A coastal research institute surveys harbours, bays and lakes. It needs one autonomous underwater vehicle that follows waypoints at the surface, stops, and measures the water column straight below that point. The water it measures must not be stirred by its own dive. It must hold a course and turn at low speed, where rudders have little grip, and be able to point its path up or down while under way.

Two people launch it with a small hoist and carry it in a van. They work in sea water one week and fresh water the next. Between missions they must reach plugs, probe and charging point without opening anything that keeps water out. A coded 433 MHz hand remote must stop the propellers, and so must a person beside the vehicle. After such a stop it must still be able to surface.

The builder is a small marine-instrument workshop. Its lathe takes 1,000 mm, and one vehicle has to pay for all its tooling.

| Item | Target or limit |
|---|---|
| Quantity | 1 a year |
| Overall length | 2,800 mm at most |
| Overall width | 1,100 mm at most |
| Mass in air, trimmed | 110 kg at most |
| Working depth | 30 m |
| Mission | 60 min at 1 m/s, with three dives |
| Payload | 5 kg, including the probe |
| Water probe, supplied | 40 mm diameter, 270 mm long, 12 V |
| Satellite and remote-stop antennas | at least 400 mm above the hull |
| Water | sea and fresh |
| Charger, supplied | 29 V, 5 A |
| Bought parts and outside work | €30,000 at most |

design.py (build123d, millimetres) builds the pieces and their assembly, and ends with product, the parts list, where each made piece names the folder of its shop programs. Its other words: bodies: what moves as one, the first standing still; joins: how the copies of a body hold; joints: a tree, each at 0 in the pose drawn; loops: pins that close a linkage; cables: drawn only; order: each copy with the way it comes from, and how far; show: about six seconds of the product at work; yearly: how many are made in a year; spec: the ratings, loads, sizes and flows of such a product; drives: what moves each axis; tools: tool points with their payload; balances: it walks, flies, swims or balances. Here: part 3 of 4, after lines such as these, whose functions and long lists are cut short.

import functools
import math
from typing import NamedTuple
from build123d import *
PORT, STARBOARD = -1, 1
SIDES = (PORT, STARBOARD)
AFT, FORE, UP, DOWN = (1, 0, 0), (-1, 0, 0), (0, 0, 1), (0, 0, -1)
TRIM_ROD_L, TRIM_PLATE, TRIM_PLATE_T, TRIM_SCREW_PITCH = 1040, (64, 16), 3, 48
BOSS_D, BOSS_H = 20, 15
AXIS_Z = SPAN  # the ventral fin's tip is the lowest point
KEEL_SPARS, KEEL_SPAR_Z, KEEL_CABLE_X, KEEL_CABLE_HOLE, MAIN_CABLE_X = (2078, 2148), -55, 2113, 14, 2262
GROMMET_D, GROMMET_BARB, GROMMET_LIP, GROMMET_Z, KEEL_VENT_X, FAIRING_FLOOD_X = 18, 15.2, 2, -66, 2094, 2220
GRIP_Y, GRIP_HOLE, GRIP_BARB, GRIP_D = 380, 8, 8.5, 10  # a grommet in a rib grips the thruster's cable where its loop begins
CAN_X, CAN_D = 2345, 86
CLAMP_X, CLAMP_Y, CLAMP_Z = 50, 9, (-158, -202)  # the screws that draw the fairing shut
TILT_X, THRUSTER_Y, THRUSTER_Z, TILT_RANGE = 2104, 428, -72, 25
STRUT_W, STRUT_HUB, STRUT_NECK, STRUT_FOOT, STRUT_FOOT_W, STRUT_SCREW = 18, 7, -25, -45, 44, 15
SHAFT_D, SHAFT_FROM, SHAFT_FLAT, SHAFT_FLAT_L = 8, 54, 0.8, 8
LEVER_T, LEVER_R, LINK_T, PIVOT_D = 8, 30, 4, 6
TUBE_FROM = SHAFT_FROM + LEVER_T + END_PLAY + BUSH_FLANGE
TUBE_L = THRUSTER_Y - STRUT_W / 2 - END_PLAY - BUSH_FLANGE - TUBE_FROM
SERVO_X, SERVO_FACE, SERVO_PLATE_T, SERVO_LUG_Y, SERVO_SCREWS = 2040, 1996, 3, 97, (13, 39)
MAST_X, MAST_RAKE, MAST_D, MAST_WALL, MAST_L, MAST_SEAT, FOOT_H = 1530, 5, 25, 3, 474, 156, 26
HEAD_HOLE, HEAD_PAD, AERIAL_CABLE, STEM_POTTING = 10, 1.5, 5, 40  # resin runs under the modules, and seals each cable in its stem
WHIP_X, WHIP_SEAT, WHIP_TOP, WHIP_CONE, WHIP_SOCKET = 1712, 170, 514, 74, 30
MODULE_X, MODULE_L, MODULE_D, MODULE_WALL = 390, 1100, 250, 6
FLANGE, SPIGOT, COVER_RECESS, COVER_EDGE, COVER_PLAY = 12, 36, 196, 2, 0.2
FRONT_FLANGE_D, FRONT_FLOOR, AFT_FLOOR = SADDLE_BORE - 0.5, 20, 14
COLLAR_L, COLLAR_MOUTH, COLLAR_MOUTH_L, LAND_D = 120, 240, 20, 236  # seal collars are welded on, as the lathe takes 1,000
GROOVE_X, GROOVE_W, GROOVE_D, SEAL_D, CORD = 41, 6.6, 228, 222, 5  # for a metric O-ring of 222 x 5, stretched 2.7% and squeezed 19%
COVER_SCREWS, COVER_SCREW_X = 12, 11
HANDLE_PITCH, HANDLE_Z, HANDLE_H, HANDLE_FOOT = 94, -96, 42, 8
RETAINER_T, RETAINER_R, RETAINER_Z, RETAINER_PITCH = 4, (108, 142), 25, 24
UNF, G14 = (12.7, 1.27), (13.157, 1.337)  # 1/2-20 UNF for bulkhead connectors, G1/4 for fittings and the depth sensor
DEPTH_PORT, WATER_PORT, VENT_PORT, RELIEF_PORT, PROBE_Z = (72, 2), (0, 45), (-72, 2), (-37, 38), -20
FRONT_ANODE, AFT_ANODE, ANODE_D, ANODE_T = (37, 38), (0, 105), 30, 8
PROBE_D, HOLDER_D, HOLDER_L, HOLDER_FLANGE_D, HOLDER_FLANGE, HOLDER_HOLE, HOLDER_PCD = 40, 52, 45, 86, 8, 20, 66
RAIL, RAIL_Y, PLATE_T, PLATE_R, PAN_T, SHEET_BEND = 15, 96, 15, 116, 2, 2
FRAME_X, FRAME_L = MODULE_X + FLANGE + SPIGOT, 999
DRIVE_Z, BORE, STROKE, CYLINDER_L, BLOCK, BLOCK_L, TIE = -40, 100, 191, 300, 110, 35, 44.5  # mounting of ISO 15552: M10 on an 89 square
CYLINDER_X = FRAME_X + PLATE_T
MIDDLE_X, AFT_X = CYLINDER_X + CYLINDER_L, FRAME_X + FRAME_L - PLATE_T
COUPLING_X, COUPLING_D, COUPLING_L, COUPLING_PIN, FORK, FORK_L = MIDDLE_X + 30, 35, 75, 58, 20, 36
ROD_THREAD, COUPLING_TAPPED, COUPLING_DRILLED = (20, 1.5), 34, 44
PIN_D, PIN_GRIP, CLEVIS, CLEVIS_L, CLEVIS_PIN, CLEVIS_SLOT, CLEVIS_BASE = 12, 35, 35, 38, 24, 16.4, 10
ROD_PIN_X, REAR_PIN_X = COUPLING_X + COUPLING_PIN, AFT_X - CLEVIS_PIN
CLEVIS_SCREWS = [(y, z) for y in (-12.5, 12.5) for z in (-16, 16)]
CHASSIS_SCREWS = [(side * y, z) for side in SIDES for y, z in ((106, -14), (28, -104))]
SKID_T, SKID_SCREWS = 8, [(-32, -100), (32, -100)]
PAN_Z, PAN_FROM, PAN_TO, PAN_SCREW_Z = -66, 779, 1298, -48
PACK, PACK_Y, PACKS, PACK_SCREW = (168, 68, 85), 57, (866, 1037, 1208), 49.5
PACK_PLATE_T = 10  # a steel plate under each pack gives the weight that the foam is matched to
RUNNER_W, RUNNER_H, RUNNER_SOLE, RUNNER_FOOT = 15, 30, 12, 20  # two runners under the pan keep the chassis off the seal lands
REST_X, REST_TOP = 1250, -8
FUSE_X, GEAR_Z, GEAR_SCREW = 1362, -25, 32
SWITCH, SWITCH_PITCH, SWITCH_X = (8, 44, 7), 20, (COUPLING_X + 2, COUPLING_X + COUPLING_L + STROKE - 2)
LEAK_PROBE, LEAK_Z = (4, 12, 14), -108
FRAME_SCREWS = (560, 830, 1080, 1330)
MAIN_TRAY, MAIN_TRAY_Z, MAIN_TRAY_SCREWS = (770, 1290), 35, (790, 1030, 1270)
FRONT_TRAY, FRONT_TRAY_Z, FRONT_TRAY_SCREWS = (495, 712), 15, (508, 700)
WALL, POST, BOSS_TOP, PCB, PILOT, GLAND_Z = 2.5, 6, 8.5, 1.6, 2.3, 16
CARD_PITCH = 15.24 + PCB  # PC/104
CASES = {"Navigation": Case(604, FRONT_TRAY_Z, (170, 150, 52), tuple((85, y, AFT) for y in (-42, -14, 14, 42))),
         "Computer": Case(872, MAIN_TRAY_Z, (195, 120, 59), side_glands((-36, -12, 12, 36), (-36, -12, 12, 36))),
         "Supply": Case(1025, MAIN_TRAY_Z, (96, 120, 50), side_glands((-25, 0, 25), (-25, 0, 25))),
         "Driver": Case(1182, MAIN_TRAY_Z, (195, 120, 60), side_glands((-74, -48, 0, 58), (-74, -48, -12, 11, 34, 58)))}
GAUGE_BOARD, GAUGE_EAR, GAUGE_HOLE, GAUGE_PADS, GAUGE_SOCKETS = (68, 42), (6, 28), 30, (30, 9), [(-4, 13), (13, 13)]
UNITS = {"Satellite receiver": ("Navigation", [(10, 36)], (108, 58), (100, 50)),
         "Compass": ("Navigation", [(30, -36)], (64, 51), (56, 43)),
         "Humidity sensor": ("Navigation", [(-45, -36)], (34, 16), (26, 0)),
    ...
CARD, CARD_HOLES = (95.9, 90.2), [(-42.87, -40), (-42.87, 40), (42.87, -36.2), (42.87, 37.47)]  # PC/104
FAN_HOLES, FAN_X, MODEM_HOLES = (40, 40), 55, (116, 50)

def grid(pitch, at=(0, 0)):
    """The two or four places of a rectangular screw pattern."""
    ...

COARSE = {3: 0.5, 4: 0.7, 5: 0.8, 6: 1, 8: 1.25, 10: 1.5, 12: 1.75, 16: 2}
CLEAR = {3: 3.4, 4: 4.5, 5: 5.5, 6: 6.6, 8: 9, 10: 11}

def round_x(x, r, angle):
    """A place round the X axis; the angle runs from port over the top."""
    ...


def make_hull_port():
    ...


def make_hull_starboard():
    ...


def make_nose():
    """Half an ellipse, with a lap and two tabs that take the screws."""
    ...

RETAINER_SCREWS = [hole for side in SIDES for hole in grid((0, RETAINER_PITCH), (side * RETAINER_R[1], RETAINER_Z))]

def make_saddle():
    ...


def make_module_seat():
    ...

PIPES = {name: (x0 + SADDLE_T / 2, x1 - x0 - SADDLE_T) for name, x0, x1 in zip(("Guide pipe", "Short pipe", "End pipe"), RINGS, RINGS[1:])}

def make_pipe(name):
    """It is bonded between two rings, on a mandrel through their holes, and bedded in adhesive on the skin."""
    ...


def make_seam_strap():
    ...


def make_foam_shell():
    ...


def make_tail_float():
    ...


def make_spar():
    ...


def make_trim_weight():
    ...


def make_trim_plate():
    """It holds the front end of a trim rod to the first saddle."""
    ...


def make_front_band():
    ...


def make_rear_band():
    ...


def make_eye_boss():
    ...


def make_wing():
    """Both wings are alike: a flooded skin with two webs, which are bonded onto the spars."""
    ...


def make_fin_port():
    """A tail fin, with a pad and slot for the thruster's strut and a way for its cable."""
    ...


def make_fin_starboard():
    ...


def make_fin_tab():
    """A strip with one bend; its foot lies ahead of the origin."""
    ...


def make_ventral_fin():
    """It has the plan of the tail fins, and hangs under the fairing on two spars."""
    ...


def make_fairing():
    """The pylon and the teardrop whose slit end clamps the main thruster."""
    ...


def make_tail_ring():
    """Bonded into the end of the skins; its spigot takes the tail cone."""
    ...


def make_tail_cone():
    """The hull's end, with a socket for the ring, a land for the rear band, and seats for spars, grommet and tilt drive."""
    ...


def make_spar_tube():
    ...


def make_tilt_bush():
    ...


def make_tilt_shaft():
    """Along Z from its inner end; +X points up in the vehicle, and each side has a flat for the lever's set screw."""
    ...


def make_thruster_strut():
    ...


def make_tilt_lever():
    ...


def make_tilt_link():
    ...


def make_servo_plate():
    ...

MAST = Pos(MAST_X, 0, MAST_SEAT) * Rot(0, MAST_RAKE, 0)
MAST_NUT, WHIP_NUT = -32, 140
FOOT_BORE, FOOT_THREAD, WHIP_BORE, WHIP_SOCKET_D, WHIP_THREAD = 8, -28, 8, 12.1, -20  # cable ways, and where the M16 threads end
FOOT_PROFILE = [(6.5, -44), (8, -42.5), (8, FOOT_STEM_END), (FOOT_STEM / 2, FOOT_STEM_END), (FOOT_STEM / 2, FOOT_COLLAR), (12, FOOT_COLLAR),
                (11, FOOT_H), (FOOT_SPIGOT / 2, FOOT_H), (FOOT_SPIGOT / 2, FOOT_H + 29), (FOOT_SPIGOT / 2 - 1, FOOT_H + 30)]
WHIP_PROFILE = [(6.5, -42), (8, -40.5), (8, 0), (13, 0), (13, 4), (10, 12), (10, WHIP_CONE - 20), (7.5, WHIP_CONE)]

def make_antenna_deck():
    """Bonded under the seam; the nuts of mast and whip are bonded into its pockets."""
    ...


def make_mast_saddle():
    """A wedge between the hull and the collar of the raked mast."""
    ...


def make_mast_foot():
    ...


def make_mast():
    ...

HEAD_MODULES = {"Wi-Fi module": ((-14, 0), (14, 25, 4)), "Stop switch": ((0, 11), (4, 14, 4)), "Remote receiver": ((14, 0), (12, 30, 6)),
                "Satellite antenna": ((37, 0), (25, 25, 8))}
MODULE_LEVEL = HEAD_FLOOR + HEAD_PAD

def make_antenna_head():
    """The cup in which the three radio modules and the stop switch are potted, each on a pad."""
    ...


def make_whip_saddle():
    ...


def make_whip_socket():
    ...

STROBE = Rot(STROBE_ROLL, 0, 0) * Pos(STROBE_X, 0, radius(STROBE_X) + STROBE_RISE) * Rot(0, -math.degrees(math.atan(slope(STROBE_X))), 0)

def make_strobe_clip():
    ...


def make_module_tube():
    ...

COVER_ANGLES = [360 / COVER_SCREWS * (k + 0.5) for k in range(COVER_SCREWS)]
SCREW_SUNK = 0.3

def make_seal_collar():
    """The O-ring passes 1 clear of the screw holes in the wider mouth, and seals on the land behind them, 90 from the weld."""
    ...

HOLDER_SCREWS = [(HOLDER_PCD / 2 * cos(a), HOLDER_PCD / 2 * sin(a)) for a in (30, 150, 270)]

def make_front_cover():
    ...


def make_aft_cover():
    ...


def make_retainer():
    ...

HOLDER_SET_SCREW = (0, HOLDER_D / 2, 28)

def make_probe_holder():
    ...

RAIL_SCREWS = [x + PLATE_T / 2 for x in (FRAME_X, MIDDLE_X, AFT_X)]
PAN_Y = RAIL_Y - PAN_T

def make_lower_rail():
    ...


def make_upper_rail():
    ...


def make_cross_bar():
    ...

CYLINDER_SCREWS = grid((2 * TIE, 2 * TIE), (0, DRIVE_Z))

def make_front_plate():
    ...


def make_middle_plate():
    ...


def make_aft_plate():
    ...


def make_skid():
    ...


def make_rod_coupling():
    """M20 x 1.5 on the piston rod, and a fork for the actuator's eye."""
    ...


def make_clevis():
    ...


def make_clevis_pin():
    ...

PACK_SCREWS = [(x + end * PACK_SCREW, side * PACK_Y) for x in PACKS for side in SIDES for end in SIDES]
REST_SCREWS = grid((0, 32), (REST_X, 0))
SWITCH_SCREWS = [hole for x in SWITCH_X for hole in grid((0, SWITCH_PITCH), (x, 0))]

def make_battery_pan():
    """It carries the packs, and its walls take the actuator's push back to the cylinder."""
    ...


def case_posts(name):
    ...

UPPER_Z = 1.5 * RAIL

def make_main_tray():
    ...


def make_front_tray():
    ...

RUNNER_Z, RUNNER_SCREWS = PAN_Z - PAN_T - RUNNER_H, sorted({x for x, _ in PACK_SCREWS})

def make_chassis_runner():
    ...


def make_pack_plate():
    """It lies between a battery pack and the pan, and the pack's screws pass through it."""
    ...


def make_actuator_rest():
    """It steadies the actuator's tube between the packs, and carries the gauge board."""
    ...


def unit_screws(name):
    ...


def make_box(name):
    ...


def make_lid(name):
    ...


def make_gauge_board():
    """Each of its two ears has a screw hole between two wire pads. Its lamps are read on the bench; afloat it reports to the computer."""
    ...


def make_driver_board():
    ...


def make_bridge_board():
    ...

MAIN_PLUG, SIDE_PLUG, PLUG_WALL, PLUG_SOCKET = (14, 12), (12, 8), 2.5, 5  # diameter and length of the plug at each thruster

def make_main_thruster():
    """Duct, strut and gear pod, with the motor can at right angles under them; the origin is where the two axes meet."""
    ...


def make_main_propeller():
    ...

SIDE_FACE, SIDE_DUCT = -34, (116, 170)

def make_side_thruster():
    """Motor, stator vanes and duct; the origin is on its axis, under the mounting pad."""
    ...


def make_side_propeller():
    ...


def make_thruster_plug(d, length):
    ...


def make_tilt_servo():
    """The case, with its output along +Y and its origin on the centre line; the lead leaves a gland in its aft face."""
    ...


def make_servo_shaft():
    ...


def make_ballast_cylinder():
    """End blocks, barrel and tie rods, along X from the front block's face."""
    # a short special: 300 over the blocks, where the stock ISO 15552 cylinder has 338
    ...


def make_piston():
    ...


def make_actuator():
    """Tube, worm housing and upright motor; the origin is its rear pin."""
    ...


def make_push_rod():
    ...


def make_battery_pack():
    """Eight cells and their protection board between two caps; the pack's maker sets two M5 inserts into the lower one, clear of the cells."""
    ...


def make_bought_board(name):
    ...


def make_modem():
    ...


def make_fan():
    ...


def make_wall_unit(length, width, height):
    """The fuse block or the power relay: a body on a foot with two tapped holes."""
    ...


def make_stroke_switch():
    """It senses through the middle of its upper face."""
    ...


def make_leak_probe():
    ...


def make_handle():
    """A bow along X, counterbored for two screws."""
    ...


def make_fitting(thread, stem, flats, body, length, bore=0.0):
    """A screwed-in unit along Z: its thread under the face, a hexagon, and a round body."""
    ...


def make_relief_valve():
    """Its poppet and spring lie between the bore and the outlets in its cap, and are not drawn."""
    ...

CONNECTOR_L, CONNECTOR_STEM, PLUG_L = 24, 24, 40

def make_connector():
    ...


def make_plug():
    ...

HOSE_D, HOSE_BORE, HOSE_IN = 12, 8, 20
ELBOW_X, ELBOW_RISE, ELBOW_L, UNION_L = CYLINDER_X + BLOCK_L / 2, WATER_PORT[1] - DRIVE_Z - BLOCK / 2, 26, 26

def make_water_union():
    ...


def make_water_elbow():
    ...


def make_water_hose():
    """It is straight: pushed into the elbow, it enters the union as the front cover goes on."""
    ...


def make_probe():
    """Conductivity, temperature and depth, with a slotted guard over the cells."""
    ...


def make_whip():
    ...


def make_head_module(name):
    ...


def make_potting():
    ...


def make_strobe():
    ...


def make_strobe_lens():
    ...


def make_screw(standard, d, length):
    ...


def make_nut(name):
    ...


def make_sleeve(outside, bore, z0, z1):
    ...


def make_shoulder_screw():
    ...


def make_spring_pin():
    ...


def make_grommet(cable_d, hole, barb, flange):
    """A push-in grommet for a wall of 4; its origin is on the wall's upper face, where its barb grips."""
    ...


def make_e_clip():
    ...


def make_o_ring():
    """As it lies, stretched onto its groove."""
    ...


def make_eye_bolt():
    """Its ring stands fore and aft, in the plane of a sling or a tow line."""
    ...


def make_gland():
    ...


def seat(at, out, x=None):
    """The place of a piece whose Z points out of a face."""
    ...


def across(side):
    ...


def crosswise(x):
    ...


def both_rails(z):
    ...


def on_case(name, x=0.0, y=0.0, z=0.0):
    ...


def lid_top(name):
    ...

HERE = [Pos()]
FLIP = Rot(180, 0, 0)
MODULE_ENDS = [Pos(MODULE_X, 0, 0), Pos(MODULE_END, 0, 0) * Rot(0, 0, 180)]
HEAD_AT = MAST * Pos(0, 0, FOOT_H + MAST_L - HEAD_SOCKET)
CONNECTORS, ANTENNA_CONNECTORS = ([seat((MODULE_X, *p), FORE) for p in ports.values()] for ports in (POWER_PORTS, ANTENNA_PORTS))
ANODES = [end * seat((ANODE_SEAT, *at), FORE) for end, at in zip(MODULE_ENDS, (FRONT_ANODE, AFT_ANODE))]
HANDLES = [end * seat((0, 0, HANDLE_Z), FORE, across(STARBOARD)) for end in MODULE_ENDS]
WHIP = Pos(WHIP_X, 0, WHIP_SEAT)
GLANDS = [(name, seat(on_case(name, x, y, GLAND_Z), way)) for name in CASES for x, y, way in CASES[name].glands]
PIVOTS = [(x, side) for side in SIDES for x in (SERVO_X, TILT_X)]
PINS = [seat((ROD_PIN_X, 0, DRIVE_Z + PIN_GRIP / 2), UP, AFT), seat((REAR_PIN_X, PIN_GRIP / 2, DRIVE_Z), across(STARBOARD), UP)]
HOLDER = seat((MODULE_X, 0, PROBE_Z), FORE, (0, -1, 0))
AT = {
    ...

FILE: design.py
    "Side plug": [seat((TILT_X + SIDE_FACE, side * THRUSTER_Y, THRUSTER_Z), FORE) for side in SIDES],
    "Clamp screw": [seat((CAN_X + CLAMP_X, CLAMP_Y, z), across(STARBOARD)) for z in CLAMP_Z],
    "Clamp nut": [seat((CAN_X + CLAMP_X, -CLAMP_Y, z), across(PORT), UP) for z in CLAMP_Z],
    "Side thruster": [Pos(TILT_X, side * THRUSTER_Y, THRUSTER_Z) for side in SIDES],
    "Side propeller": [Pos(TILT_X, side * THRUSTER_Y, THRUSTER_Z) for side in SIDES],
    "Thruster strut": [Pos(TILT_X, side * THRUSTER_Y, 0) for side in SIDES],
    "Strut screw": [Pos(TILT_X + end * STRUT_SCREW, side * THRUSTER_Y, STRUT_NECK - 0.1) for side in SIDES for end in SIDES],
    "Strut pin": [Pos(TILT_X, side * THRUSTER_Y, -7.5) for side in SIDES],
    "Spar tube": [seat((TILT_X, side * TUBE_FROM, 0), across(side)) for side in SIDES],
    "Tilt bush": [seat((TILT_X, side * y, 0), across(side * way)) for side in SIDES for y, way in ((TUBE_FROM, 1), (TUBE_FROM + TUBE_L, -1))],
    "Tilt shaft": [seat((TILT_X, side * SHAFT_FROM, 0), across(side), UP) for side in SIDES],
    "Tilt lever": [seat((x, side * (SHAFT_FROM + LEVER_T / 2) + LEVER_T / 2, 0), across(PORT), AFT) for x, side in PIVOTS],
    "Lever screw": [seat((x - SHAFT_D / 2 + SHAFT_FLAT - 8, side * (SHAFT_FROM + LEVER_T / 2), 0), FORE) for x, side in PIVOTS],
    "Tilt link": [seat((SERVO_X, side * (SHAFT_FROM - 0.15), LEVER_R), across(-side), AFT) for side in SIDES],
    "Link screw": [seat((x, side * SHAFT_FROM, LEVER_R), across(-side)) for x, side in PIVOTS],
    "Tilt servo": [Pos(SERVO_X, 0, 0) * FLIP, Pos(SERVO_X, 0, 0)], "Servo shaft": [Pos(SERVO_X, 0, 0) * FLIP, Pos(SERVO_X, 0, 0)],
    "Servo plate": [crosswise(SERVO_FACE - SERVO_PLATE_T)],
    "Servo screw": [seat((SERVO_FACE - SERVO_PLATE_T, side * y, 0), FORE) for side in SIDES for y in SERVO_SCREWS],
    "Tail insert": [seat((SERVO_FACE, side * SERVO_LUG_Y, 0), FORE) for side in SIDES],
    "Servo plate screw": [seat((SERVO_FACE - SERVO_PLATE_T, side * SERVO_LUG_Y, 0), FORE) for side in SIDES],
    "Deck nut": [MAST * Pos(0, 0, MAST_NUT) * FLIP, Pos(WHIP_X, 0, WHIP_NUT) * FLIP],
    "Mast foot": [MAST], "Mast": [MAST * Pos(0, 0, FOOT_H)], "Antenna head": [HEAD_AT], "Potting": [HEAD_AT],
    **{name: [HEAD_AT * Pos(*at, MODULE_LEVEL)] for name, (at, _) in HEAD_MODULES.items()},
    "Stem potting": [MAST * Pos(0, 0, FOOT_PROFILE[0][1]), WHIP * Pos(0, 0, WHIP_PROFILE[0][1])],
    "Whip socket": [WHIP], "Whip": [WHIP * Pos(0, 0, WHIP_CONE - WHIP_SOCKET)],
    "Strobe": [STROBE], "Strobe lens": [STROBE],
    # the module
    "Module tube": [Pos(MODULE_X + FLANGE + COLLAR_L, 0, 0)],
    "Seal collar": [end * Pos(FLANGE, 0, 0) for end in MODULE_ENDS],
    "Front cover": MODULE_ENDS[:1], "Aft cover": MODULE_ENDS[1:],
    "Cover seal": [end * seat((GROOVE_X, 0, 0), AFT) for end in MODULE_ENDS],
    "Cover screw": [end * seat(round_x(FLANGE + COVER_SCREW_X, MODULE_D / 2 - SCREW_SUNK, a), round_x(0, 1, a))
                    for end in MODULE_ENDS for a in COVER_ANGLES],
    "Retainer": [crosswise(MODULE_X - RETAINER_T) * Pos(0, RETAINER_Z) * Rot(0, 0, turn) for turn in (180, 0)],
    "Retainer screw": [seat((MODULE_X - RETAINER_T, y, z), FORE)
                       for y, z in RETAINER_SCREWS + [(side * RETAINER_R[0], RETAINER_Z) for side in SIDES]],
    "Bulkhead connector": CONNECTORS, "Wet plug": [place * Pos(0, 0, CONNECTOR_L) for place in CONNECTORS],
    "Antenna connector": ANTENNA_CONNECTORS, "Antenna plug": [place * Pos(0, 0, CONNECTOR_L) for place in ANTENNA_CONNECTORS],
    "Depth sensor": [seat((MODULE_X, *DEPTH_PORT), FORE)], "Vent plug": [seat((MODULE_X, *VENT_PORT), FORE)],
    "Relief valve": [seat((MODULE_X, *RELIEF_PORT), FORE)],
    "Inlet strainer": [seat((MODULE_X, *WATER_PORT), FORE)], "Water union": [seat((MODULE_X + FRONT_FLOOR, *WATER_PORT), AFT)],
    "Water elbow": [Pos(ELBOW_X, 0, DRIVE_Z + BLOCK / 2) * Rot(0, 0, -90)], "Water hose": HERE,
    "Anode": ANODES, "Anode screw": [place * Pos(0, 0, ANODE_T) for place in ANODES],
    "Handle": HANDLES, "Handle screw": [place * Pos(x, y, HANDLE_FOOT) for place in HANDLES for x, y in grid((HANDLE_PITCH, 0))],
    "Probe holder": [HOLDER], "Water probe": [HOLDER * Pos(0, 0, HOLDER_FLANGE) * Rot(0, 0, 180)],
    "Holder screw": [HOLDER * Pos(y, z, HOLDER_FLANGE) for y, z in HOLDER_SCREWS],
    "Probe screw": [HOLDER * seat((0, PROBE_D / 2 + 8, HOLDER_SET_SCREW[2]), (0, 1, 0))],
    # the chassis
    "Front plate": [crosswise(FRAME_X)], "Middle plate": [crosswise(MIDDLE_X)], "Aft plate": [crosswise(AFT_X)], "Skid": [crosswise(AFT_X - SKID_T)],
    "Skid screw": [seat((AFT_X - SKID_T, y, z), FORE) for y, z in SKID_SCREWS],
    "Chassis screw": [seat((CYLINDER_X, y, z), AFT) for y, z in CHASSIS_SCREWS],
    "Lower rail": both_rails(RAIL / 2), "Upper rail": both_rails(UPPER_Z),
    "Cross bar": [Pos(x, -RAIL_Y, UPPER_Z) * Rot(0, 0, 90) for x in RAIL_SCREWS[::2]],
    "Rail screw": [seat((x, side * (RAIL_Y + RAIL - 0.1), RAIL / 2), across(side)) for side in SIDES for x in RAIL_SCREWS],
    "Bar screw": [seat((x, side * (RAIL_Y + RAIL - 0.1), UPPER_Z), across(side)) for side in SIDES for x in RAIL_SCREWS[::2]],
    "Frame screw": [Pos(x, side * (RAIL_Y + RAIL / 2), 2 * RAIL) for side in SIDES for x in FRAME_SCREWS],
    "Ballast cylinder": [Pos(CYLINDER_X, 0, DRIVE_Z)], "Piston": [Pos(CYLINDER_X, 0, DRIVE_Z)],
    "Cylinder screw": [seat((MIDDLE_X + PLATE_T, y, z), AFT) for y, z in CYLINDER_SCREWS],
    "Rod coupling": [Pos(COUPLING_X, 0, DRIVE_Z)], "Push rod": [Pos(ROD_PIN_X, 0, DRIVE_Z)], "Actuator": [Pos(REAR_PIN_X, 0, DRIVE_Z)],
    "Clevis": [Pos(AFT_X, 0, DRIVE_Z)], "Clevis screw": [seat((AFT_X + PLATE_T, y, DRIVE_Z + z), AFT) for y, z in CLEVIS_SCREWS],
    "Clevis pin": PINS, "Pin clip": [pin * Pos(0, 0, -PIN_GRIP - 1.4) * Rot(0, 0, turn) for pin, turn in zip(PINS, (90, 180))],
    "Stroke switch": [Pos(x, 0, PAN_Z) for x in SWITCH_X], "Switch screw": [seat((x, y, PAN_Z - PAN_T), DOWN) for x, y in SWITCH_SCREWS],
    "Leak probe": [Pos(CYLINDER_X, 0, LEAK_Z)],
    "Chassis runner": [seat((0, side * PACK_Y + RUNNER_W / 2, RUNNER_Z), across(PORT), AFT) for side in SIDES],
    "Battery pan": HERE, "Main tray": HERE, "Front tray": HERE,
    "Pan screw": [seat((x, side * RAIL_Y, PAN_SCREW_Z), across(side)) for side in SIDES for x in RAIL_SCREWS[1:]],
    "Pack plate": [Pos(x, side * PACK_Y, PAN_Z) for x in PACKS for side in SIDES],
    "Battery pack": [Pos(x, side * PACK_Y, PAN_Z + PACK_PLATE_T) for x in PACKS for side in SIDES],
    "Pack screw": [seat((x, y, RUNNER_Z + 0.1), DOWN) for x, y in PACK_SCREWS],
    "Actuator rest": [Pos(REST_X, 0, 0)], "Rest screw": [seat((x, y, PAN_Z - PAN_T), DOWN) for x, y in REST_SCREWS],
    "Gauge board": [Pos(REST_X, 0, REST_TOP) * Rot(0, 0, 180)],
    "Gauge screw": [Pos(x, y, REST_TOP + PCB) for x, y in grid((2 * GAUGE_HOLE, 0), (REST_X, 0))],
    "Fuse block": [seat((FUSE_X, -PAN_Y, GEAR_Z), across(STARBOARD), AFT)], "Power relay": [seat((FUSE_X, PAN_Y, GEAR_Z), across(PORT), AFT)],
    "Switchgear screw": [seat((FUSE_X + end * GEAR_SCREW, side * RAIL_Y, GEAR_Z), across(side)) for side in SIDES for end in SIDES],
    "Tray screw": [seat((x, side * PAN_Y, UPPER_Z), across(-side)) for side in SIDES for x in MAIN_TRAY_SCREWS + FRONT_TRAY_SCREWS],
    # the electronics
    **{f"{name} box": [Pos(on_case(name))] for name in CASES},
    **{f"{name} lid": [Pos(on_case(name, z=CASES[name].size[2]))] for name in CASES},
    "Box screw": [seat(on_case(name, x, y, -PAN_T), DOWN) for name in CASES for x, y in case_posts(name)],
    "Lid screw": [Pos(on_case(name, x, y, lid_top(name))) for name in CASES for x, y in case_posts(name)],
    "Gland": [place for _, place in GLANDS], "Gland nut": [place * Pos(0, 0, -WALL) * FLIP for _, place in GLANDS],
    **{name: [Pos(on_case(case, x, y, BOSS_TOP)) * Rot(0, 0, 180 * (name == "Driver board" and y < 0)) for x, y in places]
       for name, (case, places, _, _) in UNITS.items()},
    "Board screw": [Pos(on_case(UNITS[name][0], x, y, BOSS_TOP + PCB)) for name in UNITS for x, y in unit_screws(name)],
    **{name: [Pos(on_case("Computer", z=BOSS_TOP + k * CARD_PITCH))] for k, name in enumerate(("Computer card", "Serial card", "Analogue card"))},
    "Card insert": [Pos(on_case("Computer", x, y, BOSS_TOP)) for x, y in CARD_HOLES],
    "Card spacer": [Pos(on_case("Computer", x, y, BOSS_TOP + PCB + k * CARD_PITCH)) for k in range(2) for x, y in CARD_HOLES],
    "Card screw": [Pos(on_case("Computer", x, y, BOSS_TOP + PCB + 2 * CARD_PITCH)) for x, y in CARD_HOLES],
    "Fan": [Pos(on_case("Computer", FAN_X, 0, lid_top("Computer")))],
    "Fan screw": [seat(on_case("Computer", x, y, CASES["Computer"].size[2]), DOWN) for x, y in grid(FAN_HOLES, (FAN_X, 0))],
    "Radio modem": [Pos(on_case("Navigation", z=lid_top("Navigation")))],
    "Modem screw": [seat(on_case("Navigation", x, y, CASES["Navigation"].size[2]), DOWN) for x, y in grid(MODEM_HOLES)],
}

# Screws in metal are set with medium thread locker. The anode screws and cover screws are not: they bear on bare seats and threads,
# and so bond the tube and both covers to the anodes.
SCREWS = {"Nose screw": ("ISO10642", 4, 12), "Band screw": ("ISO4762", 6, 25), "Clamp screw": ("ISO4762", 4, 25),
          "Strut screw": ("ISO10642", 4, 30), "Lever screw": ("ISO4026", 5, 8), "Servo screw": ("ISO4762", 4, 10),
          "Servo plate screw": ("ISO4762", 5, 12), "Cover screw": ("ISO10642", 6, 16), "Retainer screw": ("ISO7380", 6, 16),
          "Holder screw": ("ISO4762", 6, 16), "Probe screw": ("ISO4026", 6, 8), "Skid screw": ("ISO4762", 5, 20),
          "Chassis screw": ("ISO4762", 6, 25), "Rail screw": ("ISO10642", 6, 30), "Bar screw": ("ISO10642", 6, 30),
          "Frame screw": ("ISO4762", 5, 25), "Cylinder screw": ("ISO4762", 10, 30), "Clevis screw": ("ISO4762", 6, 25),
          "Trim screw": ("ISO7380", 6, 16), "Switch screw": ("ISO7380", 3, 6), "Pan screw": ("ISO7380", 5, 12),
          "Pack screw": ("ISO10642", 5, 50), "Switchgear screw": ("ISO7380", 4, 10), "Tray screw": ("ISO7380", 4, 10),
          "Card screw": ("ISO4762", 3, 40), "Modem screw": ("ISO7380", 3, 8), "Tail screw": ("ISO10642", 4, 12),
          "Anode screw": ("ISO4762", 6, 16), "Handle screw": ("ISO4762", 6, 20),
          **{f"{name} screw": ("TAPPING", 2.9, 9.5) for name in ("Rest", "Gauge", "Box", "Lid", "Board", "Fan")}}


def copies(name, piece=None):
    piece = make_screw(*SCREWS[name]) if piece is None else piece
    return [Pos(0, 0, AXIS_Z) * place * piece for place in AT[name]]


if __name__ == "__main__":
    assembly = Compound(children=[
        *copies("Hull port", make_hull_port()),  # Hull port
        *copies("Hull starboard", make_hull_starboard()),  # Hull starboard
        *copies("Nose", make_nose()),  # Nose
        *copies("Tail cone", make_tail_cone()),  # Tail cone
        *copies("Fin port", make_fin_port()),  # Fin port
        *copies("Fin starboard", make_fin_starboard()),  # Fin starboard
        *copies("Fin tab", make_fin_tab()),  # Fin tab
        *copies("Ventral fin", make_ventral_fin()),  # Ventral fin
        *copies("Thruster fairing", make_fairing()),  # Thruster fairing
        *copies("Antenna deck", make_antenna_deck()),  # Antenna deck
        *copies("Whip saddle", make_whip_saddle()),  # Whip saddle
        *copies("Strobe clip", make_strobe_clip()),  # Strobe clip
        *copies("Tail ring", make_tail_ring()),  # Tail ring
        *copies("Mast saddle", make_mast_saddle()),  # Mast saddle
        *copies("Wing", make_wing()),  # Wing
        *copies("Saddle", make_saddle()),  # Saddle
        *copies("Module seat", make_module_seat()),  # Module seat
        *copies("Guide pipe", make_pipe("Guide pipe")),  # Guide pipe
        *copies("Short pipe", make_pipe("Short pipe")),  # Short pipe
        *copies("End pipe", make_pipe("End pipe")),  # End pipe
        *copies("Seam strap", make_seam_strap()),  # Seam strap
        *copies("Foam shell", make_foam_shell()),  # Foam shell
        *copies("Tail float", make_tail_float()),  # Tail float
        *copies("Spar", make_spar()),  # Spar
        *copies("Trim rod", make_sleeve(6, 0, -TRIM_ROD_L, 0)),  # Trim rod
        *copies("Trim weight", make_trim_weight()),  # Trim weight
        *copies("Trim nut", make_nut("ISO4032 M6")),  # Trim nut
        *copies("Trim plate", make_trim_plate()),  # Trim plate
        *copies("Trim screw"),  # Trim screw
        *copies("Nose insert", make_sleeve(5, 4, -8, 0)),  # Nose insert
        *copies("Nose screw"),  # Nose screw
        *copies("Ring insert", make_sleeve(5, 4, -8, 0)),  # Ring insert
        *copies("Tail screw"),  # Tail screw
        *copies("Grommet", make_grommet(8, KEEL_CABLE_HOLE, GROMMET_BARB, GROMMET_D)),  # Grommet
        *copies("Fin grommet", make_grommet(5, GRIP_HOLE, GRIP_BARB, GRIP_D)),  # Fin grommet
        *copies("Front band", make_front_band()),  # Front band
        *copies("Rear band", make_rear_band()),  # Rear band
        *copies("Eye boss", make_eye_boss()),  # Eye boss
        *copies("Lifting eye", make_eye_bolt()),  # Lifting eye
        *copies("Band screw"),  # Band screw
        *copies("Band nut", make_nut("ISO7040 M6")),  # Band nut
        *copies("Main thruster", make_main_thruster()),  # Main thruster
        *copies("Main propeller", make_main_propeller()),  # Main propeller
        *copies("Main plug", make_thruster_plug(*MAIN_PLUG)),  # Main plug
        *copies("Clamp screw"),  # Clamp screw
        *copies("Clamp nut", make_nut("ISO10511 M4")),  # Clamp nut
        *copies("Side thruster", make_side_thruster()),  # Side thruster
        *copies("Side propeller", make_side_propeller()),  # Side propeller
        *copies("Side plug", make_thruster_plug(*SIDE_PLUG)),  # Side plug
        *copies("Thruster strut", make_thruster_strut()),  # Thruster strut
        *copies("Strut screw"),  # Strut screw
        *copies("Strut pin", make_spring_pin()),  # Strut pin
        *copies("Spar tube", make_spar_tube()),  # Spar tube
        *copies("Tilt bush", make_tilt_bush()),  # Tilt bush
        *copies("Tilt shaft", make_tilt_shaft()),  # Tilt shaft
        *copies("Tilt lever", make_tilt_lever()),  # Tilt lever
        *copies("Lever screw"),  # Lever screw
        *copies("Tilt link", make_tilt_link()),  # Tilt link
        *copies("Link screw", make_shoulder_screw()),  # Link screw
        *copies("Tilt servo", make_tilt_servo()),  # Tilt servo
        *copies("Servo shaft", make_servo_shaft()),  # Servo shaft
        *copies("Servo plate", make_servo_plate()),  # Servo plate
        *copies("Servo screw"),  # Servo screw
        *copies("Tail insert", make_sleeve(6, 5, -8, 0)),  # Tail insert
        *copies("Servo plate screw"),  # Servo plate screw
        *copies("Deck nut", make_nut("ISO4035 M16")),  # Deck nut
        *copies("Mast foot", make_mast_foot()),  # Mast foot
        *copies("Mast", make_mast()),  # Mast
        *copies("Antenna head", make_antenna_head()),  # Antenna head
        *copies("Potting", make_potting()),  # Potting
        *copies("Wi-Fi module", make_head_module("Wi-Fi module")),  # Wi-Fi module
        *copies("Remote receiver", make_head_module("Remote receiver")),  # Remote receiver
        *copies("Stop switch", make_head_module("Stop switch")),  # Stop switch
        *copies("Satellite antenna", make_head_module("Satellite antenna")),  # Satellite antenna
        *copies("Whip socket", make_whip_socket()),  # Whip socket
        *copies("Whip", make_whip()),  # Whip
        *copies("Stem potting", make_sleeve(FOOT_BORE, AERIAL_CABLE, 0, STEM_POTTING)),  # Stem potting
        *copies("Strobe", make_strobe()),  # Strobe
        *copies("Strobe lens", make_strobe_lens()),  # Strobe lens
        *copies("Module tube", make_module_tube()),  # Module tube
        *copies("Seal collar", make_seal_collar()),  # Seal collar
        *copies("Front cover", make_front_cover()),  # Front cover
        *copies("Aft cover", make_aft_cover()),  # Aft cover
        *copies("Cover seal", make_o_ring()),  # Cover seal
        *copies("Cover screw"),  # Cover screw
        *copies("Retainer", make_retainer()),  # Retainer
        *copies("Retainer screw"),  # Retainer screw
        *copies("Bulkhead connector", make_connector()),  # Bulkhead connector
        *copies("Wet plug", make_plug()),  # Wet plug
        *copies("Antenna connector", make_connector()),  # Antenna connector
        *copies("Antenna plug", make_plug()),  # Antenna plug
        *copies("Depth sensor", make_fitting(G14[0], CONNECTOR_STEM, 22, 22, 60)),  # Depth sensor
        *copies("Vent plug", make_fitting(G14[0], 12, 19, 0, 7)),  # Vent plug
        *copies("Relief valve", make_relief_valve()),  # Relief valve
        *copies("Inlet strainer", make_fitting(G14[0], 8, 19, 18, 22, HOSE_BORE)),  # Inlet strainer
        *copies("Water union", make_water_union()),  # Water union
        *copies("Water elbow", make_water_elbow()),  # Water elbow
        *copies("Water hose", make_water_hose()),  # Water hose
        *copies("Anode", make_sleeve(ANODE_D, CLEAR[6], 0, ANODE_T)),  # Anode
        *copies("Anode screw"),  # Anode screw
        *copies("Handle", make_handle()),  # Handle
        *copies("Handle screw"),  # Handle screw
        *copies("Probe holder", make_probe_holder()),  # Probe holder
        *copies("Water probe", make_probe()),  # Water probe
        *copies("Holder screw"),  # Holder screw
        *copies("Probe screw"),  # Probe screw
        *copies("Front plate", make_front_plate()),  # Front plate
        *copies("Middle plate", make_middle_plate()),  # Middle plate
        *copies("Aft plate", make_aft_plate()),  # Aft plate
        *copies("Skid", make_skid()),  # Skid
        *copies("Skid screw"),  # Skid screw
        *copies("Chassis screw"),  # Chassis screw
        *copies("Lower rail", make_lower_rail()),  # Lower rail
        *copies("Upper rail", make_upper_rail()),  # Upper rail
        *copies("Cross bar", make_cross_bar()),  # Cross bar
        *copies("Rail screw"),  # Rail screw
        *copies("Bar screw"),  # Bar screw
        *copies("Frame screw"),  # Frame screw
        *copies("Ballast cylinder", make_ballast_cylinder()),  # Ballast cylinder
        *copies("Piston", make_piston()),  # Piston
        *copies("Cylinder screw"),  # Cylinder screw
        *copies("Rod coupling", make_rod_coupling()),  # Rod coupling
        *copies("Push rod", make_push_rod()),  # Push rod
        *copies("Actuator", make_actuator()),  # Actuator
        *copies("Clevis", make_clevis()),  # Clevis
        *copies("Clevis screw"),  # Clevis screw
        *copies("Clevis pin", make_clevis_pin()),  # Clevis pin
        *copies("Pin clip", make_e_clip()),  # Pin clip
        *copies("Stroke switch", make_stroke_switch()),  # Stroke switch
        *copies("Leak probe", make_leak_probe()),  # Leak probe
        *copies("Switch screw"),  # Switch screw
        *copies("Battery pan", make_battery_pan()),  # Battery pan
        *copies("Main tray", make_main_tray()),  # Main tray
        *copies("Front tray", make_front_tray()),  # Front tray
        *copies("Pan screw"),  # Pan screw
        *copies("Pack plate", make_pack_plate()),  # Pack plate
        *copies("Battery pack", make_battery_pack()),  # Battery pack
        *copies("Chassis runner", make_chassis_runner()),  # Chassis runner
        *copies("Pack screw"),  # Pack screw
        *copies("Actuator rest", make_actuator_rest()),  # Actuator rest
        *copies("Rest screw"),  # Rest screw
        *copies("Gauge board", make_gauge_board()),  # Gauge board
        *copies("Gauge screw"),  # Gauge screw
        *copies("Fuse block", make_wall_unit(56, 44, 34)),  # Fuse block
        *copies("Power relay", make_wall_unit(56, 44, 42)),  # Power relay
        *copies("Switchgear screw"),  # Switchgear screw
        *copies("Tray screw"),  # Tray screw
        *copies("Navigation box", make_box("Navigation")),  # Navigation box
        *copies("Computer box", make_box("Computer")),  # Computer box
        *copies("Supply box", make_box("Supply")),  # Supply box
        *copies("Driver box", make_box("Driver")),  # Driver box
        *copies("Navigation lid", make_lid("Navigation")),  # Navigation lid
        *copies("Computer lid", make_lid("Computer")),  # Computer lid
        *copies("Supply lid", make_lid("Supply")),  # Supply lid
        *copies("Driver lid", make_lid("Driver")),  # Driver lid
        *copies("Box screw"),  # Box screw
        *copies("Lid screw"),  # Lid screw
        *copies("Gland", make_gland()),  # Gland
        *copies("Gland nut", make_nut("ISO4035 M12x1.5")),  # Gland nut
        *copies("Satellite receiver", make_bought_board("Satellite receiver")),  # Satellite receiver
        *copies("Compass", make_bought_board("Compass")),  # Compass
        *copies("Humidity sensor", make_bought_board("Humidity sensor")),  # Humidity sensor
        *copies("Converter 5 V", make_bought_board("Converter 5 V")),  # Converter 5 V
        *copies("Converter 12 V", make_bought_board("Converter 12 V")),  # Converter 12 V
        *copies("Bus terminal", make_bought_board("Bus terminal")),  # Bus terminal
        *copies("Servo controller", make_bought_board("Servo controller")),  # Servo controller
        *copies("Bridge board", make_bridge_board()),  # Bridge board
        *copies("Driver board", make_driver_board()),  # Driver board
        *copies("Board screw"),  # Board screw
        *copies("Computer card", make_bought_board("Computer card")),  # Computer card
        *copies("Serial card", make_bought_board("Serial card")),  # Serial card
        *copies("Analogue card", make_bought_board("Analogue card")),  # Analogue card
        *copies("Card insert", make_sleeve(4, 3, -5, 0)),  # Card insert
        *copies("Card spacer", make_sleeve(6, 3.2, 0, CARD_PITCH - PCB)),  # Card spacer
        *copies("Card screw"),  # Card screw
        *copies("Fan", make_fan()),  # Fan
        *copies("Fan screw"),  # Fan screw
        *copies("Radio modem", make_modem()),  # Radio modem
        *copies("Modem screw"),  # Modem screw
    ])


# ================================================================ the product
YELLOW, ORANGE, BLACK, STEEL, ALU, BLUE = "#e6ad14 paint", "#d9772a paint", "black plastic", "stainless steel", "aluminium", "blue anodised aluminium"
A4, AL6061, AL6063, AL5052, POM = "stainless steel 316", "aluminium 6061-T6", "aluminium 6063-T6", "aluminium 5052-H32", "acetal (POM)"
HARD_ANODISED = "dark grey anodised aluminium"
CASE_COLOURS = {"Navigation": "#9fb4bd plastic", "Computer": "#d4481c plastic", "Supply": "#e4e4e0 plastic", "Driver": "#e4e4e0 plastic"}

MADE = {"Hull port": ("ASA", YELLOW), "Hull starboard": ("ASA", YELLOW), "Seam strap": ("ASA", "dark grey plastic"),
        **{name: ("PA12", YELLOW) for name in ("Nose", "Tail cone", "Wing", "Fin port", "Fin starboard", "Ventral fin", "Thruster fairing")},
        "Antenna deck": ("PA12", "dark grey plastic"), "Whip saddle": ("PA12", "#7d8286 paint"), "Strobe clip": ("PA12", "#6c7074 paint"),
        "Antenna head": ("PA12", "#c8381a paint"), "Actuator rest": ("PA12", "#b9b43a plastic"),
        "Saddle": ("ABS", "dark grey plastic"), **{name: ("foam", "#d8d2b0 plastic") for name in ("Foam shell", "Tail float")},
        **{name: (A4, STEEL) for name in ("Spar", "Trim weight", "Spar tube", "Tilt shaft", "Tilt lever", "Servo plate", "Whip socket", "Retainer",
                                          "Rod coupling", "Clevis pin")},
        **{name: (A4, "black paint") for name in ("Front band", "Rear band", "Eye boss", "Mast foot")},
        **{name: (POM, "white plastic") for name in ("Tilt bush", "Tilt link", "Skid")},
        **{name: (AL6061, "black anodised aluminium") for name in ("Thruster strut", "Probe holder")}, "Mast": (AL6063, ORANGE),
        "Module tube": (AL6063, HARD_ANODISED), "Seal collar": (AL6063, HARD_ANODISED), "Front cover": (AL6061, HARD_ANODISED),
        "Aft cover": (AL6061, HARD_ANODISED),
        **{name: (AL6061, ALU) for name in ("Front plate", "Middle plate", "Aft plate", "Lower rail", "Upper rail", "Cross bar", "Clevis")},
        **{name: (AL5052, BLUE) for name in ("Battery pan", "Main tray", "Front tray")},
        **{f"{name} box": ("PA12", colour) for name, colour in CASE_COLOURS.items()},
        **{f"{name} lid": ("ABS", colour) for name, colour in CASE_COLOURS.items()},
        **{name: ("FR4", "green plastic") for name in ("Gauge board", "Driver board", "Bridge board")},
        "Tail ring": ("PA12", "dark grey plastic"), "Mast saddle": ("PA12", "black paint"),
        "Module seat": ("ABS", "dark grey plastic"), **{name: ("ABS", "grey plastic") for name in PIPES},
        "Trim plate": (A4, STEEL), "Pack plate": (A4, STEEL), "Fin tab": (A4, STEEL), "Chassis runner": (POM, "white plastic")}


def thread(d, start, end, male=False, pitch=None):
    return {"male": male, "d": d, "pitch": pitch or COARSE[d], "from": list(start), "to": list(end)}


def stem(size, length):
    return [thread(size[0], (0, 0, 0), (0, 0, -length), True, size[1])]


def unit(name, finish, grams, material=None, threads=()):
    return {"bought": name, "finish": finish, "grams": grams, **({"material": material} if material else {}),
            **({"threads": list(threads)} if threads else {})}


def stainless(name):
    return {"bought": name, "material": A4, "finish": STEEL}


MAIN_UNIT = "ducted thruster 24 V 300 W 16 A, brushless with its own drive, 960 rpm, RS-485, with a locating flat, for 30 m depth"
SIDE_UNIT = "ducted thruster 24 V 110 W 4.25 A, brushed, 25 N, for 30 m depth"
SERVO_UNIT = "underwater servo 12 V 15 W, 3 N m, with position feedback, for 30 m depth"
CYLINDER_UNIT = "short stainless tie-rod cylinder, bore 100, stroke 200, piston with lip seals and no magnet"
ACTUATOR_UNIT = "linear actuator 24 V 50 W 3 A, 3 kN, stroke 200, worm, self-locking screw, guided rod and position potentiometer"
STROBE_UNIT = "submersible strobe light with its own cell, for 30 m depth"
GREEN = "#1f6b3a plastic"
SIDE_PAD = STRUT_FOOT - THRUSTER_Z
BOUGHT = {
    **{name: stainless(f"TAPPING {d}x{length}" if standard == "TAPPING" else f"{standard} M{d}x{length}")
       for name, (standard, d, length) in SCREWS.items()},
    "Trim rod": stainless(f"ROD M6x{TRIM_ROD_L}"), "Trim nut": stainless("ISO4032 M6"),
    "Band nut": stainless("ISO7040 M6"), "Clamp nut": stainless("ISO10511 M4"),
    "Deck nut": stainless("ISO4035 M16"), "Strut pin": unit("slotted spring pin ISO 8752, 3 x 14", STEEL, 0.5, A4),
    "Pin clip": stainless("DIN6799 9"),
    "Nose insert": stainless("INSERT M4x8"), "Ring insert": stainless("INSERT M4x8"), "Tail insert": stainless("INSERT M5x8"),
    "Card insert": {"bought": "INSERT M3x5"},
    "Grommet": unit("push-in grommet, bore 8, for a hole of 14 in a wall of 4", "black rubber", 1.2, "rubber EPDM"),
    "Fin grommet": unit("push-in grommet, bore 5, for a hole of 8 in a wall of 4", "black rubber", 0.4, "rubber EPDM"),
    "Anode": unit("sacrificial zinc anode 30 x 8", "zinc", 38, "zinc"),
    "Handle": unit("bow handle, 94 between two M6 screws", BLACK, 40, "PA6-GF30"),
    "Cover seal": unit(f"O-ring {SEAL_D} x {CORD}, NBR 70", "black rubber", 17, "rubber NBR"),
    "Gland": {"bought": "GLAND M12"},
    "Gland nut": {"bought": "ISO4035 M12x1.5", "material": "PA6", "finish": "grey plastic"},  # the gland's own lock nut
    "Link screw": unit("shoulder screw 6 x 4.3, M5, A4", STEEL, 5, A4, stem((5, 0.8), 7.5)),
    "Lifting eye": unit("eye bolt DIN 580 M8, A4", STEEL, 55, A4, stem((8, 1.25), 13)),
    "Card spacer": unit("nylon spacer 6 x 3.2 x 15.24", "white plastic", 0.4, "PA6"),
    "Main thruster": unit(MAIN_UNIT, "#1b1c1e plastic", 4050), "Main propeller": unit(MAIN_UNIT, "#8e1c22 plastic", 250),
    "Side thruster": unit(SIDE_UNIT, "#1b1c1e plastic", 680,
                          threads=[thread(4, (x, 0, SIDE_PAD), (x, 0, SIDE_PAD - 12)) for x in (-STRUT_SCREW, STRUT_SCREW)]),
    "Side propeller": unit(SIDE_UNIT, "#2b2c2e plastic", 25),
    "Tilt servo": unit(SERVO_UNIT, BLACK, 190, threads=[thread(4, (SERVO_FACE - SERVO_X, y, 0), (SERVO_FACE - SERVO_X + 9, y, 0))
                                                        for y in SERVO_SCREWS]),
    "Servo shaft": unit(SERVO_UNIT, STEEL, 12, A4),
    "Ballast cylinder": unit(CYLINDER_UNIT, STEEL, 7900, A4, [
        *(thread(10, (CYLINDER_L, y, z), (CYLINDER_L - 18, y, z)) for y, z in grid((2 * TIE, 2 * TIE))),
        thread(20.955, (BLOCK_L / 2, 0, BLOCK / 2), (BLOCK_L / 2, 0, BLOCK / 2 - 14), pitch=1.814)]),
    "Piston": unit(CYLINDER_UNIT, STEEL, 1700, A4, [thread(20, (COUPLING_X - CYLINDER_X, 0, 0), (COUPLING_X - CYLINDER_X + 30, 0, 0), True, 1.5)]),
    "Actuator": unit(ACTUATOR_UNIT, "#a9abad paint", 3000), "Push rod": unit(ACTUATOR_UNIT, STEEL, 450, A4),
    "Stroke switch": unit("flat inductive proximity sensor 10 to 30 V, NPN, factor 1, range 4 mm", BLACK, 8,
                          threads=[thread(3, (x, y, 0), (x, y, 6)) for x, y in grid((0, SWITCH_PITCH))]),
    "Leak probe": unit("self-adhesive leak probe, two electrodes in a sponge, 5 V", BLACK, 2),
    # Its protection bears the voltage of two packs in series, and blocks charging below 0 C
    "Battery pack": unit("LiFePO4 battery pack 12.8 V 12 Ah 20 A, eight 32700 cells, with cell protection and a 45 C thermostat on leads of its own",
                         "#7d1216 plastic", 1430,
                         threads=[thread(5, (x, 0, 0), (x, 0, 12)) for x in (-PACK_SCREW, PACK_SCREW)]),
    "Fuse block": unit("fuse block 32 V, three 20 A blade fuses, with a return bar", BLACK, 90,
                       threads=[thread(4, (x, 0, 0), (x, 0, 9)) for x in (-GEAR_SCREW, GEAR_SCREW)]),
    "Power relay": unit("relay box 24 V: a latching relay 50 A, a normally open relay 35 A, blade fuses of 20, 15, 10, 7.5 and 1 A", BLACK, 170,
                        threads=[thread(4, (x, 0, 0), (x, 0, 9)) for x in (-GEAR_SCREW, GEAR_SCREW)]),
    # Shells and fittings in the covers are of aluminium or plastic, like the covers. Each connector has its own keying, so no two plugs swap.
    "Bulkhead connector": unit("underwater bulkhead connector 1/2-20 UNF, keyed, with face seal, 600 V 10 A a pin", HARD_ANODISED, 22, AL6061,
                               stem(UNF, CONNECTOR_STEM)),
    "Antenna connector": unit("underwater bulkhead connector 1/2-20 UNF, keyed, with face seal, a 50 ohm coaxial contact and eight pins",
                              HARD_ANODISED, 24, AL6061, stem(UNF, CONNECTOR_STEM)),
    # Each cable is spliced to its plugs after it has been threaded; the plug on the charging port is a blank one
    "Wet plug": unit("underwater plug, keyed, with locking sleeve", "black rubber", 25),
    "Antenna plug": unit("underwater plug, keyed, with locking sleeve, a 50 ohm coaxial contact and eight pins", "black rubber", 27),
    "Main plug": unit("underwater plug for the main thruster, keyed, with locking sleeve", "black rubber", 6),
    "Side plug": unit("underwater plug for a side thruster, keyed, with locking sleeve", "black rubber", 3),
    "Depth sensor": unit("pressure sensor 0 to 6 bar, 12 V, G1/4 with face seal", STEEL, 130, A4, stem(G14, CONNECTOR_STEM)),
    # The vent plug is taken out before a cover is undone; the valve lets gas out if a cell fails.
    "Vent plug": unit("vent and vacuum test plug G1/4 with face seal", HARD_ANODISED, 10, AL6061, stem(G14, 12)),
    "Relief valve": unit("subsea pressure relief valve G1/4 with face seal, opens outward at 0.35 bar", HARD_ANODISED, 16, AL6061, stem(G14, 12)),
    "Inlet strainer": unit("inlet strainer G1/4", BLACK, 8, POM, stem(G14, 8)),
    "Water union": unit("push-in fitting G1/4 for 12 hose, with seal, 16 bar", HARD_ANODISED, 15, AL6061, stem(G14, 8)),
    "Water elbow": unit("push-in swivel elbow G1/2 for 12 hose, with seal", STEEL, 85, A4, stem((20.955, 1.814), 10)),
    "Water hose": {**unit("reinforced hose 12 x 8, 16 bar", "#2f8fe0 plastic", 4, "TPU"), "tube": HOSE_D},
    "Water probe": unit("CTD probe 12 V 0.5 W, RS-232", "white plastic", 520),
    "Whip": unit("whip antenna 403 to 470 MHz", "#deded6 plastic", 60),
    "Wi-Fi module": unit("Wi-Fi module 5 V", GREEN, 3), "Remote receiver": unit("coded remote receiver 433 MHz 24 V, with two remotes", GREEN, 4),
    "Satellite antenna": unit("active GPS patch antenna", "#c9b48a plastic", 14), "Potting": unit("epoxy potting resin", "#c8381a plastic", 38),
    "Stem potting": unit("polyurethane potting resin for underwater cables", BLACK, 1.4),
    "Stop switch": unit("magnetic reed switch 30 V 0.5 A, normally closed", BLACK, 1),
    **{name: unit(STROBE_UNIT, finish, grams, threads=[thread(14, (-14, 0, 0), (-20, 0, 0), name == "Strobe", 1)])
       for name, finish, grams in (("Strobe", "#6c7074 plastic", 22), ("Strobe lens", "#e8c020 plastic", 5))},
    "Satellite receiver": unit("GPS receiver board 5 V 1.2 W", GREEN, 65), "Compass": unit("tilt-compensated compass board 5 V 0.1 W", GREEN, 20),
    "Humidity sensor": unit("humidity and temperature sensor module 5 V", GREEN, 4),
    "Converter 5 V": unit("DC-DC converter 24 V to 5 V, 25 W", BLACK, 95), "Converter 12 V": unit("DC-DC converter 24 V to 12 V, 50 W", BLACK, 110),
    "Bus terminal": unit("terminal strip 24 V 30 A, two poles", BLACK, 45),
    "Servo controller": unit("32-channel servo controller board 12 V, RS-232", GREEN, 45),
    "Computer card": unit("PC/104-Plus computer 500 MHz 5 V 12 W with heat sink", GREEN, 160),
    "Serial card": unit("PC/104 serial card, 8 ports, 5 V", GREEN, 85),
    "Analogue card": unit("PC/104 analogue card, 12 bits, 16 inputs, 5 V", GREEN, 85), "Fan": unit("fan 50 x 10, 5 V 1 W", BLACK, 20),
    "Radio modem": unit("radio modem 403 to 470 MHz 12 V 5 W", "#e4e4e0 paint", 260,
                        threads=[thread(3, (x, y, 0), (x, y, 7)) for x, y in grid(MODEM_HOLES)]),
}
PLANNED_THREADS = {"Eye boss": [thread(8, (0, 0, BOSS_H), (0, 0, 0))],
                   "Rod coupling": [thread(ROD_THREAD[0], (0, 0, 0), (COUPLING_TAPPED, 0, 0), pitch=ROD_THREAD[1])],
                   "Mast foot": [thread(16, (0, 0, FOOT_PROFILE[0][1]), (0, 0, FOOT_THREAD), True)],
                   "Whip socket": [thread(16, (0, 0, WHIP_PROFILE[0][1]), (0, 0, WHIP_THREAD), True)]}


def named(name, *numbers):
    """The copies of a piece: all of them, or those with the numbers given."""
    return [f"{name}-{k}" for k in numbers or range(1, len(AT[name]) + 1)]


def point(x, y, z):
    return [x, y, z + AXIS_Z]


# ---------------------------------------------------------------- what moves
SIDE_NAMES = {1: "port", 2: "starboard"}
bodies = {"hull": ["Hull port-1"], "main propeller": named("Main propeller"),
          "piston": ["Piston-1", "Rod coupling-1", "Push rod-1", "Clevis pin-1", "Pin clip-1"]}
joints = [{"name": "main propeller", "type": "hinge", "on": "hull", "moves": "main propeller", "at": point(CAN_X + 50, 0, 0), "axis": AFT},
          {"name": "ballast", "type": "slide", "on": "hull", "moves": "piston", "at": point(COUPLING_X, 0, DRIVE_Z),
           "axis": AFT, "range": [0, STROKE]}]
drives = [{"joint": "main propeller", "by": ["Main thruster-1", "Main propeller-1"], "rated": 3, "peak": 3, "speed": 5760},
          {"joint": "ballast", "by": ["Actuator-1", "Push rod-1"], "rated": 3000, "peak": 3000, "speed": 6}]
loops = []
for (k, word), side in zip(SIDE_NAMES.items(), SIDES):
    crank, lever = 2 * k - 1, 2 * k
    bodies[f"{word} thruster"] = [*(f"{name}-{k}" for name in ("Side thruster", "Side plug", "Thruster strut", "Strut pin", "Tilt shaft")),
                                  *named("Strut screw", crank, lever),
                                  *(f"{name}-{lever}" for name in ("Tilt lever", "Lever screw", "Link screw"))]
    bodies[f"{word} propeller"] = named("Side propeller", k)
    bodies[f"{word} crank"] = [f"Servo shaft-{k}", *(f"{name}-{crank}" for name in ("Tilt lever", "Lever screw", "Link screw"))]
    bodies[f"{word} link"] = named("Tilt link", k)
    link_y = side * (SHAFT_FROM - LINK_T / 2)
    joints += [{"name": f"{word} tilt", "type": "hinge", "on": "hull", "moves": f"{word} thruster", "at": point(TILT_X, side * THRUSTER_Y, 0),
                "axis": [0, 1, 0], "range": [-TILT_RANGE, TILT_RANGE]},
               {"name": f"{word} propeller", "type": "hinge", "on": f"{word} thruster", "moves": f"{word} propeller",
                "at": point(TILT_X + 140, side * THRUSTER_Y, THRUSTER_Z), "axis": AFT},
               {"name": f"{word} crank", "type": "hinge", "on": "hull", "moves": f"{word} crank",
                "at": point(SERVO_X, side * SHAFT_FROM, 0), "axis": [0, 1, 0]},
               {"name": f"{word} link", "type": "hinge", "on": f"{word} crank", "moves": f"{word} link",
                "at": point(SERVO_X, link_y, LEVER_R), "axis": [0, 1, 0]}]
    loops.append({"between": [f"{word} link", f"{word} thruster"], "at": point(TILT_X, link_y, LEVER_R), "axis": [0, 1, 0]})
    drives += [{"joint": f"{word} tilt", "by": [f"Tilt servo-{k}", f"Servo shaft-{k}"], "rated": 3, "peak": 4.5, "speed": 60},
               {"joint": f"{word} propeller", "by": [f"Side thruster-{k}", f"Side propeller-{k}"], "rated": 0.2, "peak": 0.28, "speed": 22000}]


# ---------------------------------------------------------------- what holds
def joined(how, firsts, seconds):
    return [[a, b, how] for a in firsts for b in seconds]


SKINS = ["Hull port-1", "Hull starboard-1"]
RING_COPIES = named("Saddle") + named("Module seat")
joins = [
    # methacrylate adhesive for the hull, epoxy for foam, spars and antennas
    [*SKINS, "glue"], *joined("glue", SKINS, RING_COPIES + named("Seam strap") + ["Antenna deck-1", "Tail ring-1"]),
    *(join for name, ends in zip(PIPES, zip(RING_COPIES, RING_COPIES[1:])) for join in joined("glue", named(name), ends)),
    *([f"Foam shell-{k}", SKINS[k - 1], "glue"] for k in SIDE_NAMES), *([f"Wing-{k}", SKINS[k - 1], "glue"] for k in SIDE_NAMES),
    *([f"Spar-{2 * k - 2 + n}", other, "glue"] for k in SIDE_NAMES for n in (1, 2) for other in (f"Wing-{k}", f"Saddle-{n + 1}")),
    *joined("glue", named("Spar", 5, 6), ["Tail cone-1", "Thruster fairing-1", "Ventral fin-1"]),
    *joined("glue", ["Tail cone-1"], ["Thruster fairing-1", "Fin port-1", "Fin starboard-1", *named("Spar tube")]),
    ["Thruster fairing-1", "Ventral fin-1", "glue"],
    *([f"{name}-{k}", f"Fin {word}-1", "glue"] for k, word in SIDE_NAMES.items() for name in ("Spar tube", "Fin tab")),
    *([a, b, "glue"] for a, b in zip(["Tail ring-1"] + named("Tail float"), named("Tail float"))),
    ["Mast-1", "Mast foot-1", "glue"], ["Mast-1", "Antenna head-1", "glue"], ["Whip-1", "Whip socket-1", "glue"],
    *joined("glue", ["Antenna head-1"], [f"{name}-1" for name in (*HEAD_MODULES, "Potting")]),
    ["Stem potting-1", "Mast foot-1", "glue"], ["Stem potting-2", "Whip socket-1", "glue"], ["Leak probe-1", "Front plate-1", "glue"],
    ["Strobe clip-1", SKINS[0], "glue"], ["Strobe-1", "Strobe clip-1", "glue"],
    *joined("glue", named("Deck nut"), ["Antenna deck-1"]),
    # The inserts are knurled, and melted in
    *joined("press", named("Nose insert"), ["Nose-1"]), *joined("press", named("Tail insert"), ["Tail cone-1"]),
    *joined("press", named("Ring insert"), ["Tail ring-1"]), *joined("press", named("Card insert"), ["Computer box-1"]),
    ["Grommet-1", "Tail cone-1", "snap"], ["Grommet-2", "Thruster fairing-1", "snap"],
    *([f"Fin grommet-{k}", f"Fin {word}-1", "snap"] for k, word in SIDE_NAMES.items()),
    *([f"Tilt bush-{n}", f"Spar tube-{(n + 1) // 2}", "press"] for n in range(1, 5)),
    *([f"Strut pin-{k}", f"Thruster strut-{k}", "press"] for k in SIDE_NAMES),
    # A screwed sleeve locks each plug, and toothed collets grip the hose
    *([a, b, "press"] for plugs, sockets in (("Wet plug", "Bulkhead connector"), ("Antenna plug", "Antenna connector"),
                                             ("Main plug", "Main thruster"), ("Side plug", "Side thruster"))
      for a, b in zip(named(plugs), named(sockets))),
    *joined("press", ["Water hose-1"], ["Water union-1", "Water elbow-1"]),
    # TIG welds
    *joined("weld", ["Module tube-1"], named("Seal collar")), ["Eye boss-1", "Front band-1", "weld"], ["Eye boss-2", "Rear band-1", "weld"],
    # split rings that their screws draw shut
    ["Main thruster-1", "Thruster fairing-1", "clamp"], ["Rear band-1", "Tail cone-1", "clamp"], *joined("clamp", ["Front band-1"], SKINS),
]


# ---------------------------------------------------------------- order of assembly
def put(what, way=UP, travel=60):
    names = [what] if isinstance(what, str) else what
    return [{"put": [c for name in names for c in (named(name) if name in AT else [name])], "from": list(way), "travel": travel}]


def fit(name, *numbers, travel=None, then=None):
    """Screws, nuts and fittings go in along their own axes; those that come the same way are one step. Then is their way out of a tight room."""
    steps = {}
    for copy in named(name, *numbers):
        way = Plane(AT[name][int(copy.rpartition("-")[2]) - 1]).z_dir
        steps.setdefault(tuple(round(v, 4) + 0 for v in way), []).append(copy)
    travel = travel or (SCREWS[name][2] + 2 if name in SCREWS else 30)
    if then:
        return [{"put": these, "path": [[travel * v for v in way], list(then)]} for way, these in steps.items()]
    return [step for way, these in steps.items() for step in put(these, way, travel)]


def group(name, steps, way=UP, travel=60):
    return [{"group": name, "steps": steps}] + put(f"@{name}", way, travel)


def numbers_in(case, cases):
    return [k for k, name in enumerate(cases, 1) if name == case]


def case_steps(case):
    glands = numbers_in(case, [name for name, _ in GLANDS])
    posts = numbers_in(case, [name for name in CASES for _ in case_posts(name)])
    screws = numbers_in(case, [UNITS[name][0] for name in UNITS for _ in unit_screws(name)])
    steps = put(f"{case} box") + fit("Gland", *glands, travel=10) + fit("Gland nut", *glands, travel=7)
    if case == "Computer":
        steps += fit("Card insert") + put("Computer card") + fit("Card spacer", 1, 2, 3, 4) + put("Serial card")
        steps += fit("Card spacer", 5, 6, 7, 8) + put("Analogue card") + fit("Card screw")
        steps += group("fan lid", put("Computer lid") + put("Fan") + fit("Fan screw"))
    else:
        steps += put([name for name in UNITS if UNITS[name][0] == case]) + fit("Board screw", *screws)
        steps += group("modem lid", put("Navigation lid") + put("Radio modem") + fit("Modem screw")) if case == "Navigation" else put(f"{case} lid")
    return group(f"{case.lower()} box", steps + fit("Lid screw", *posts))


TO_PORT, TO_STARBOARD = across(PORT), across(STARBOARD)
upper_deck = (put("Cross bar") + put("Upper rail-1", TO_PORT) + put("Upper rail-2", TO_STARBOARD) + fit("Bar screw") + put("Main tray")
              + fit("Tray screw", 1, 2, 3, 6, 7, 8, then=(0, 0, -30))
              + put("Front tray") + fit("Tray screw", 4, 5, 9, 10, then=(0, 0, 30))
              + [step for case in CASES for step in case_steps(case)] + fit("Box screw"))
actuator = (put("Aft plate") + put("Clevis", FORE) + fit("Clevis screw") + put("Skid", FORE) + fit("Skid screw") + put(["Actuator", "Push rod"], FORE)
            + fit("Clevis pin", 2, travel=45) + put("Pin clip-2", UP, 20) + put("Actuator rest", FORE, 480))
front_cover = (put("Front cover") + put("Cover seal-1", AFT, 15) + fit("Water union") + fit("Inlet strainer") + fit("Vent plug")
               + fit("Relief valve") + fit("Anode", 1) + fit("Anode screw", 1) + fit("Bulkhead connector") + fit("Antenna connector")
               + fit("Depth sensor") + fit("Handle", 1) + fit("Handle screw", 1, 2, travel=60))
pan = (put("Battery pan") + put("Stroke switch") + fit("Switch screw") + fit("Fuse block") + fit("Power relay") + fit("Switchgear screw"))
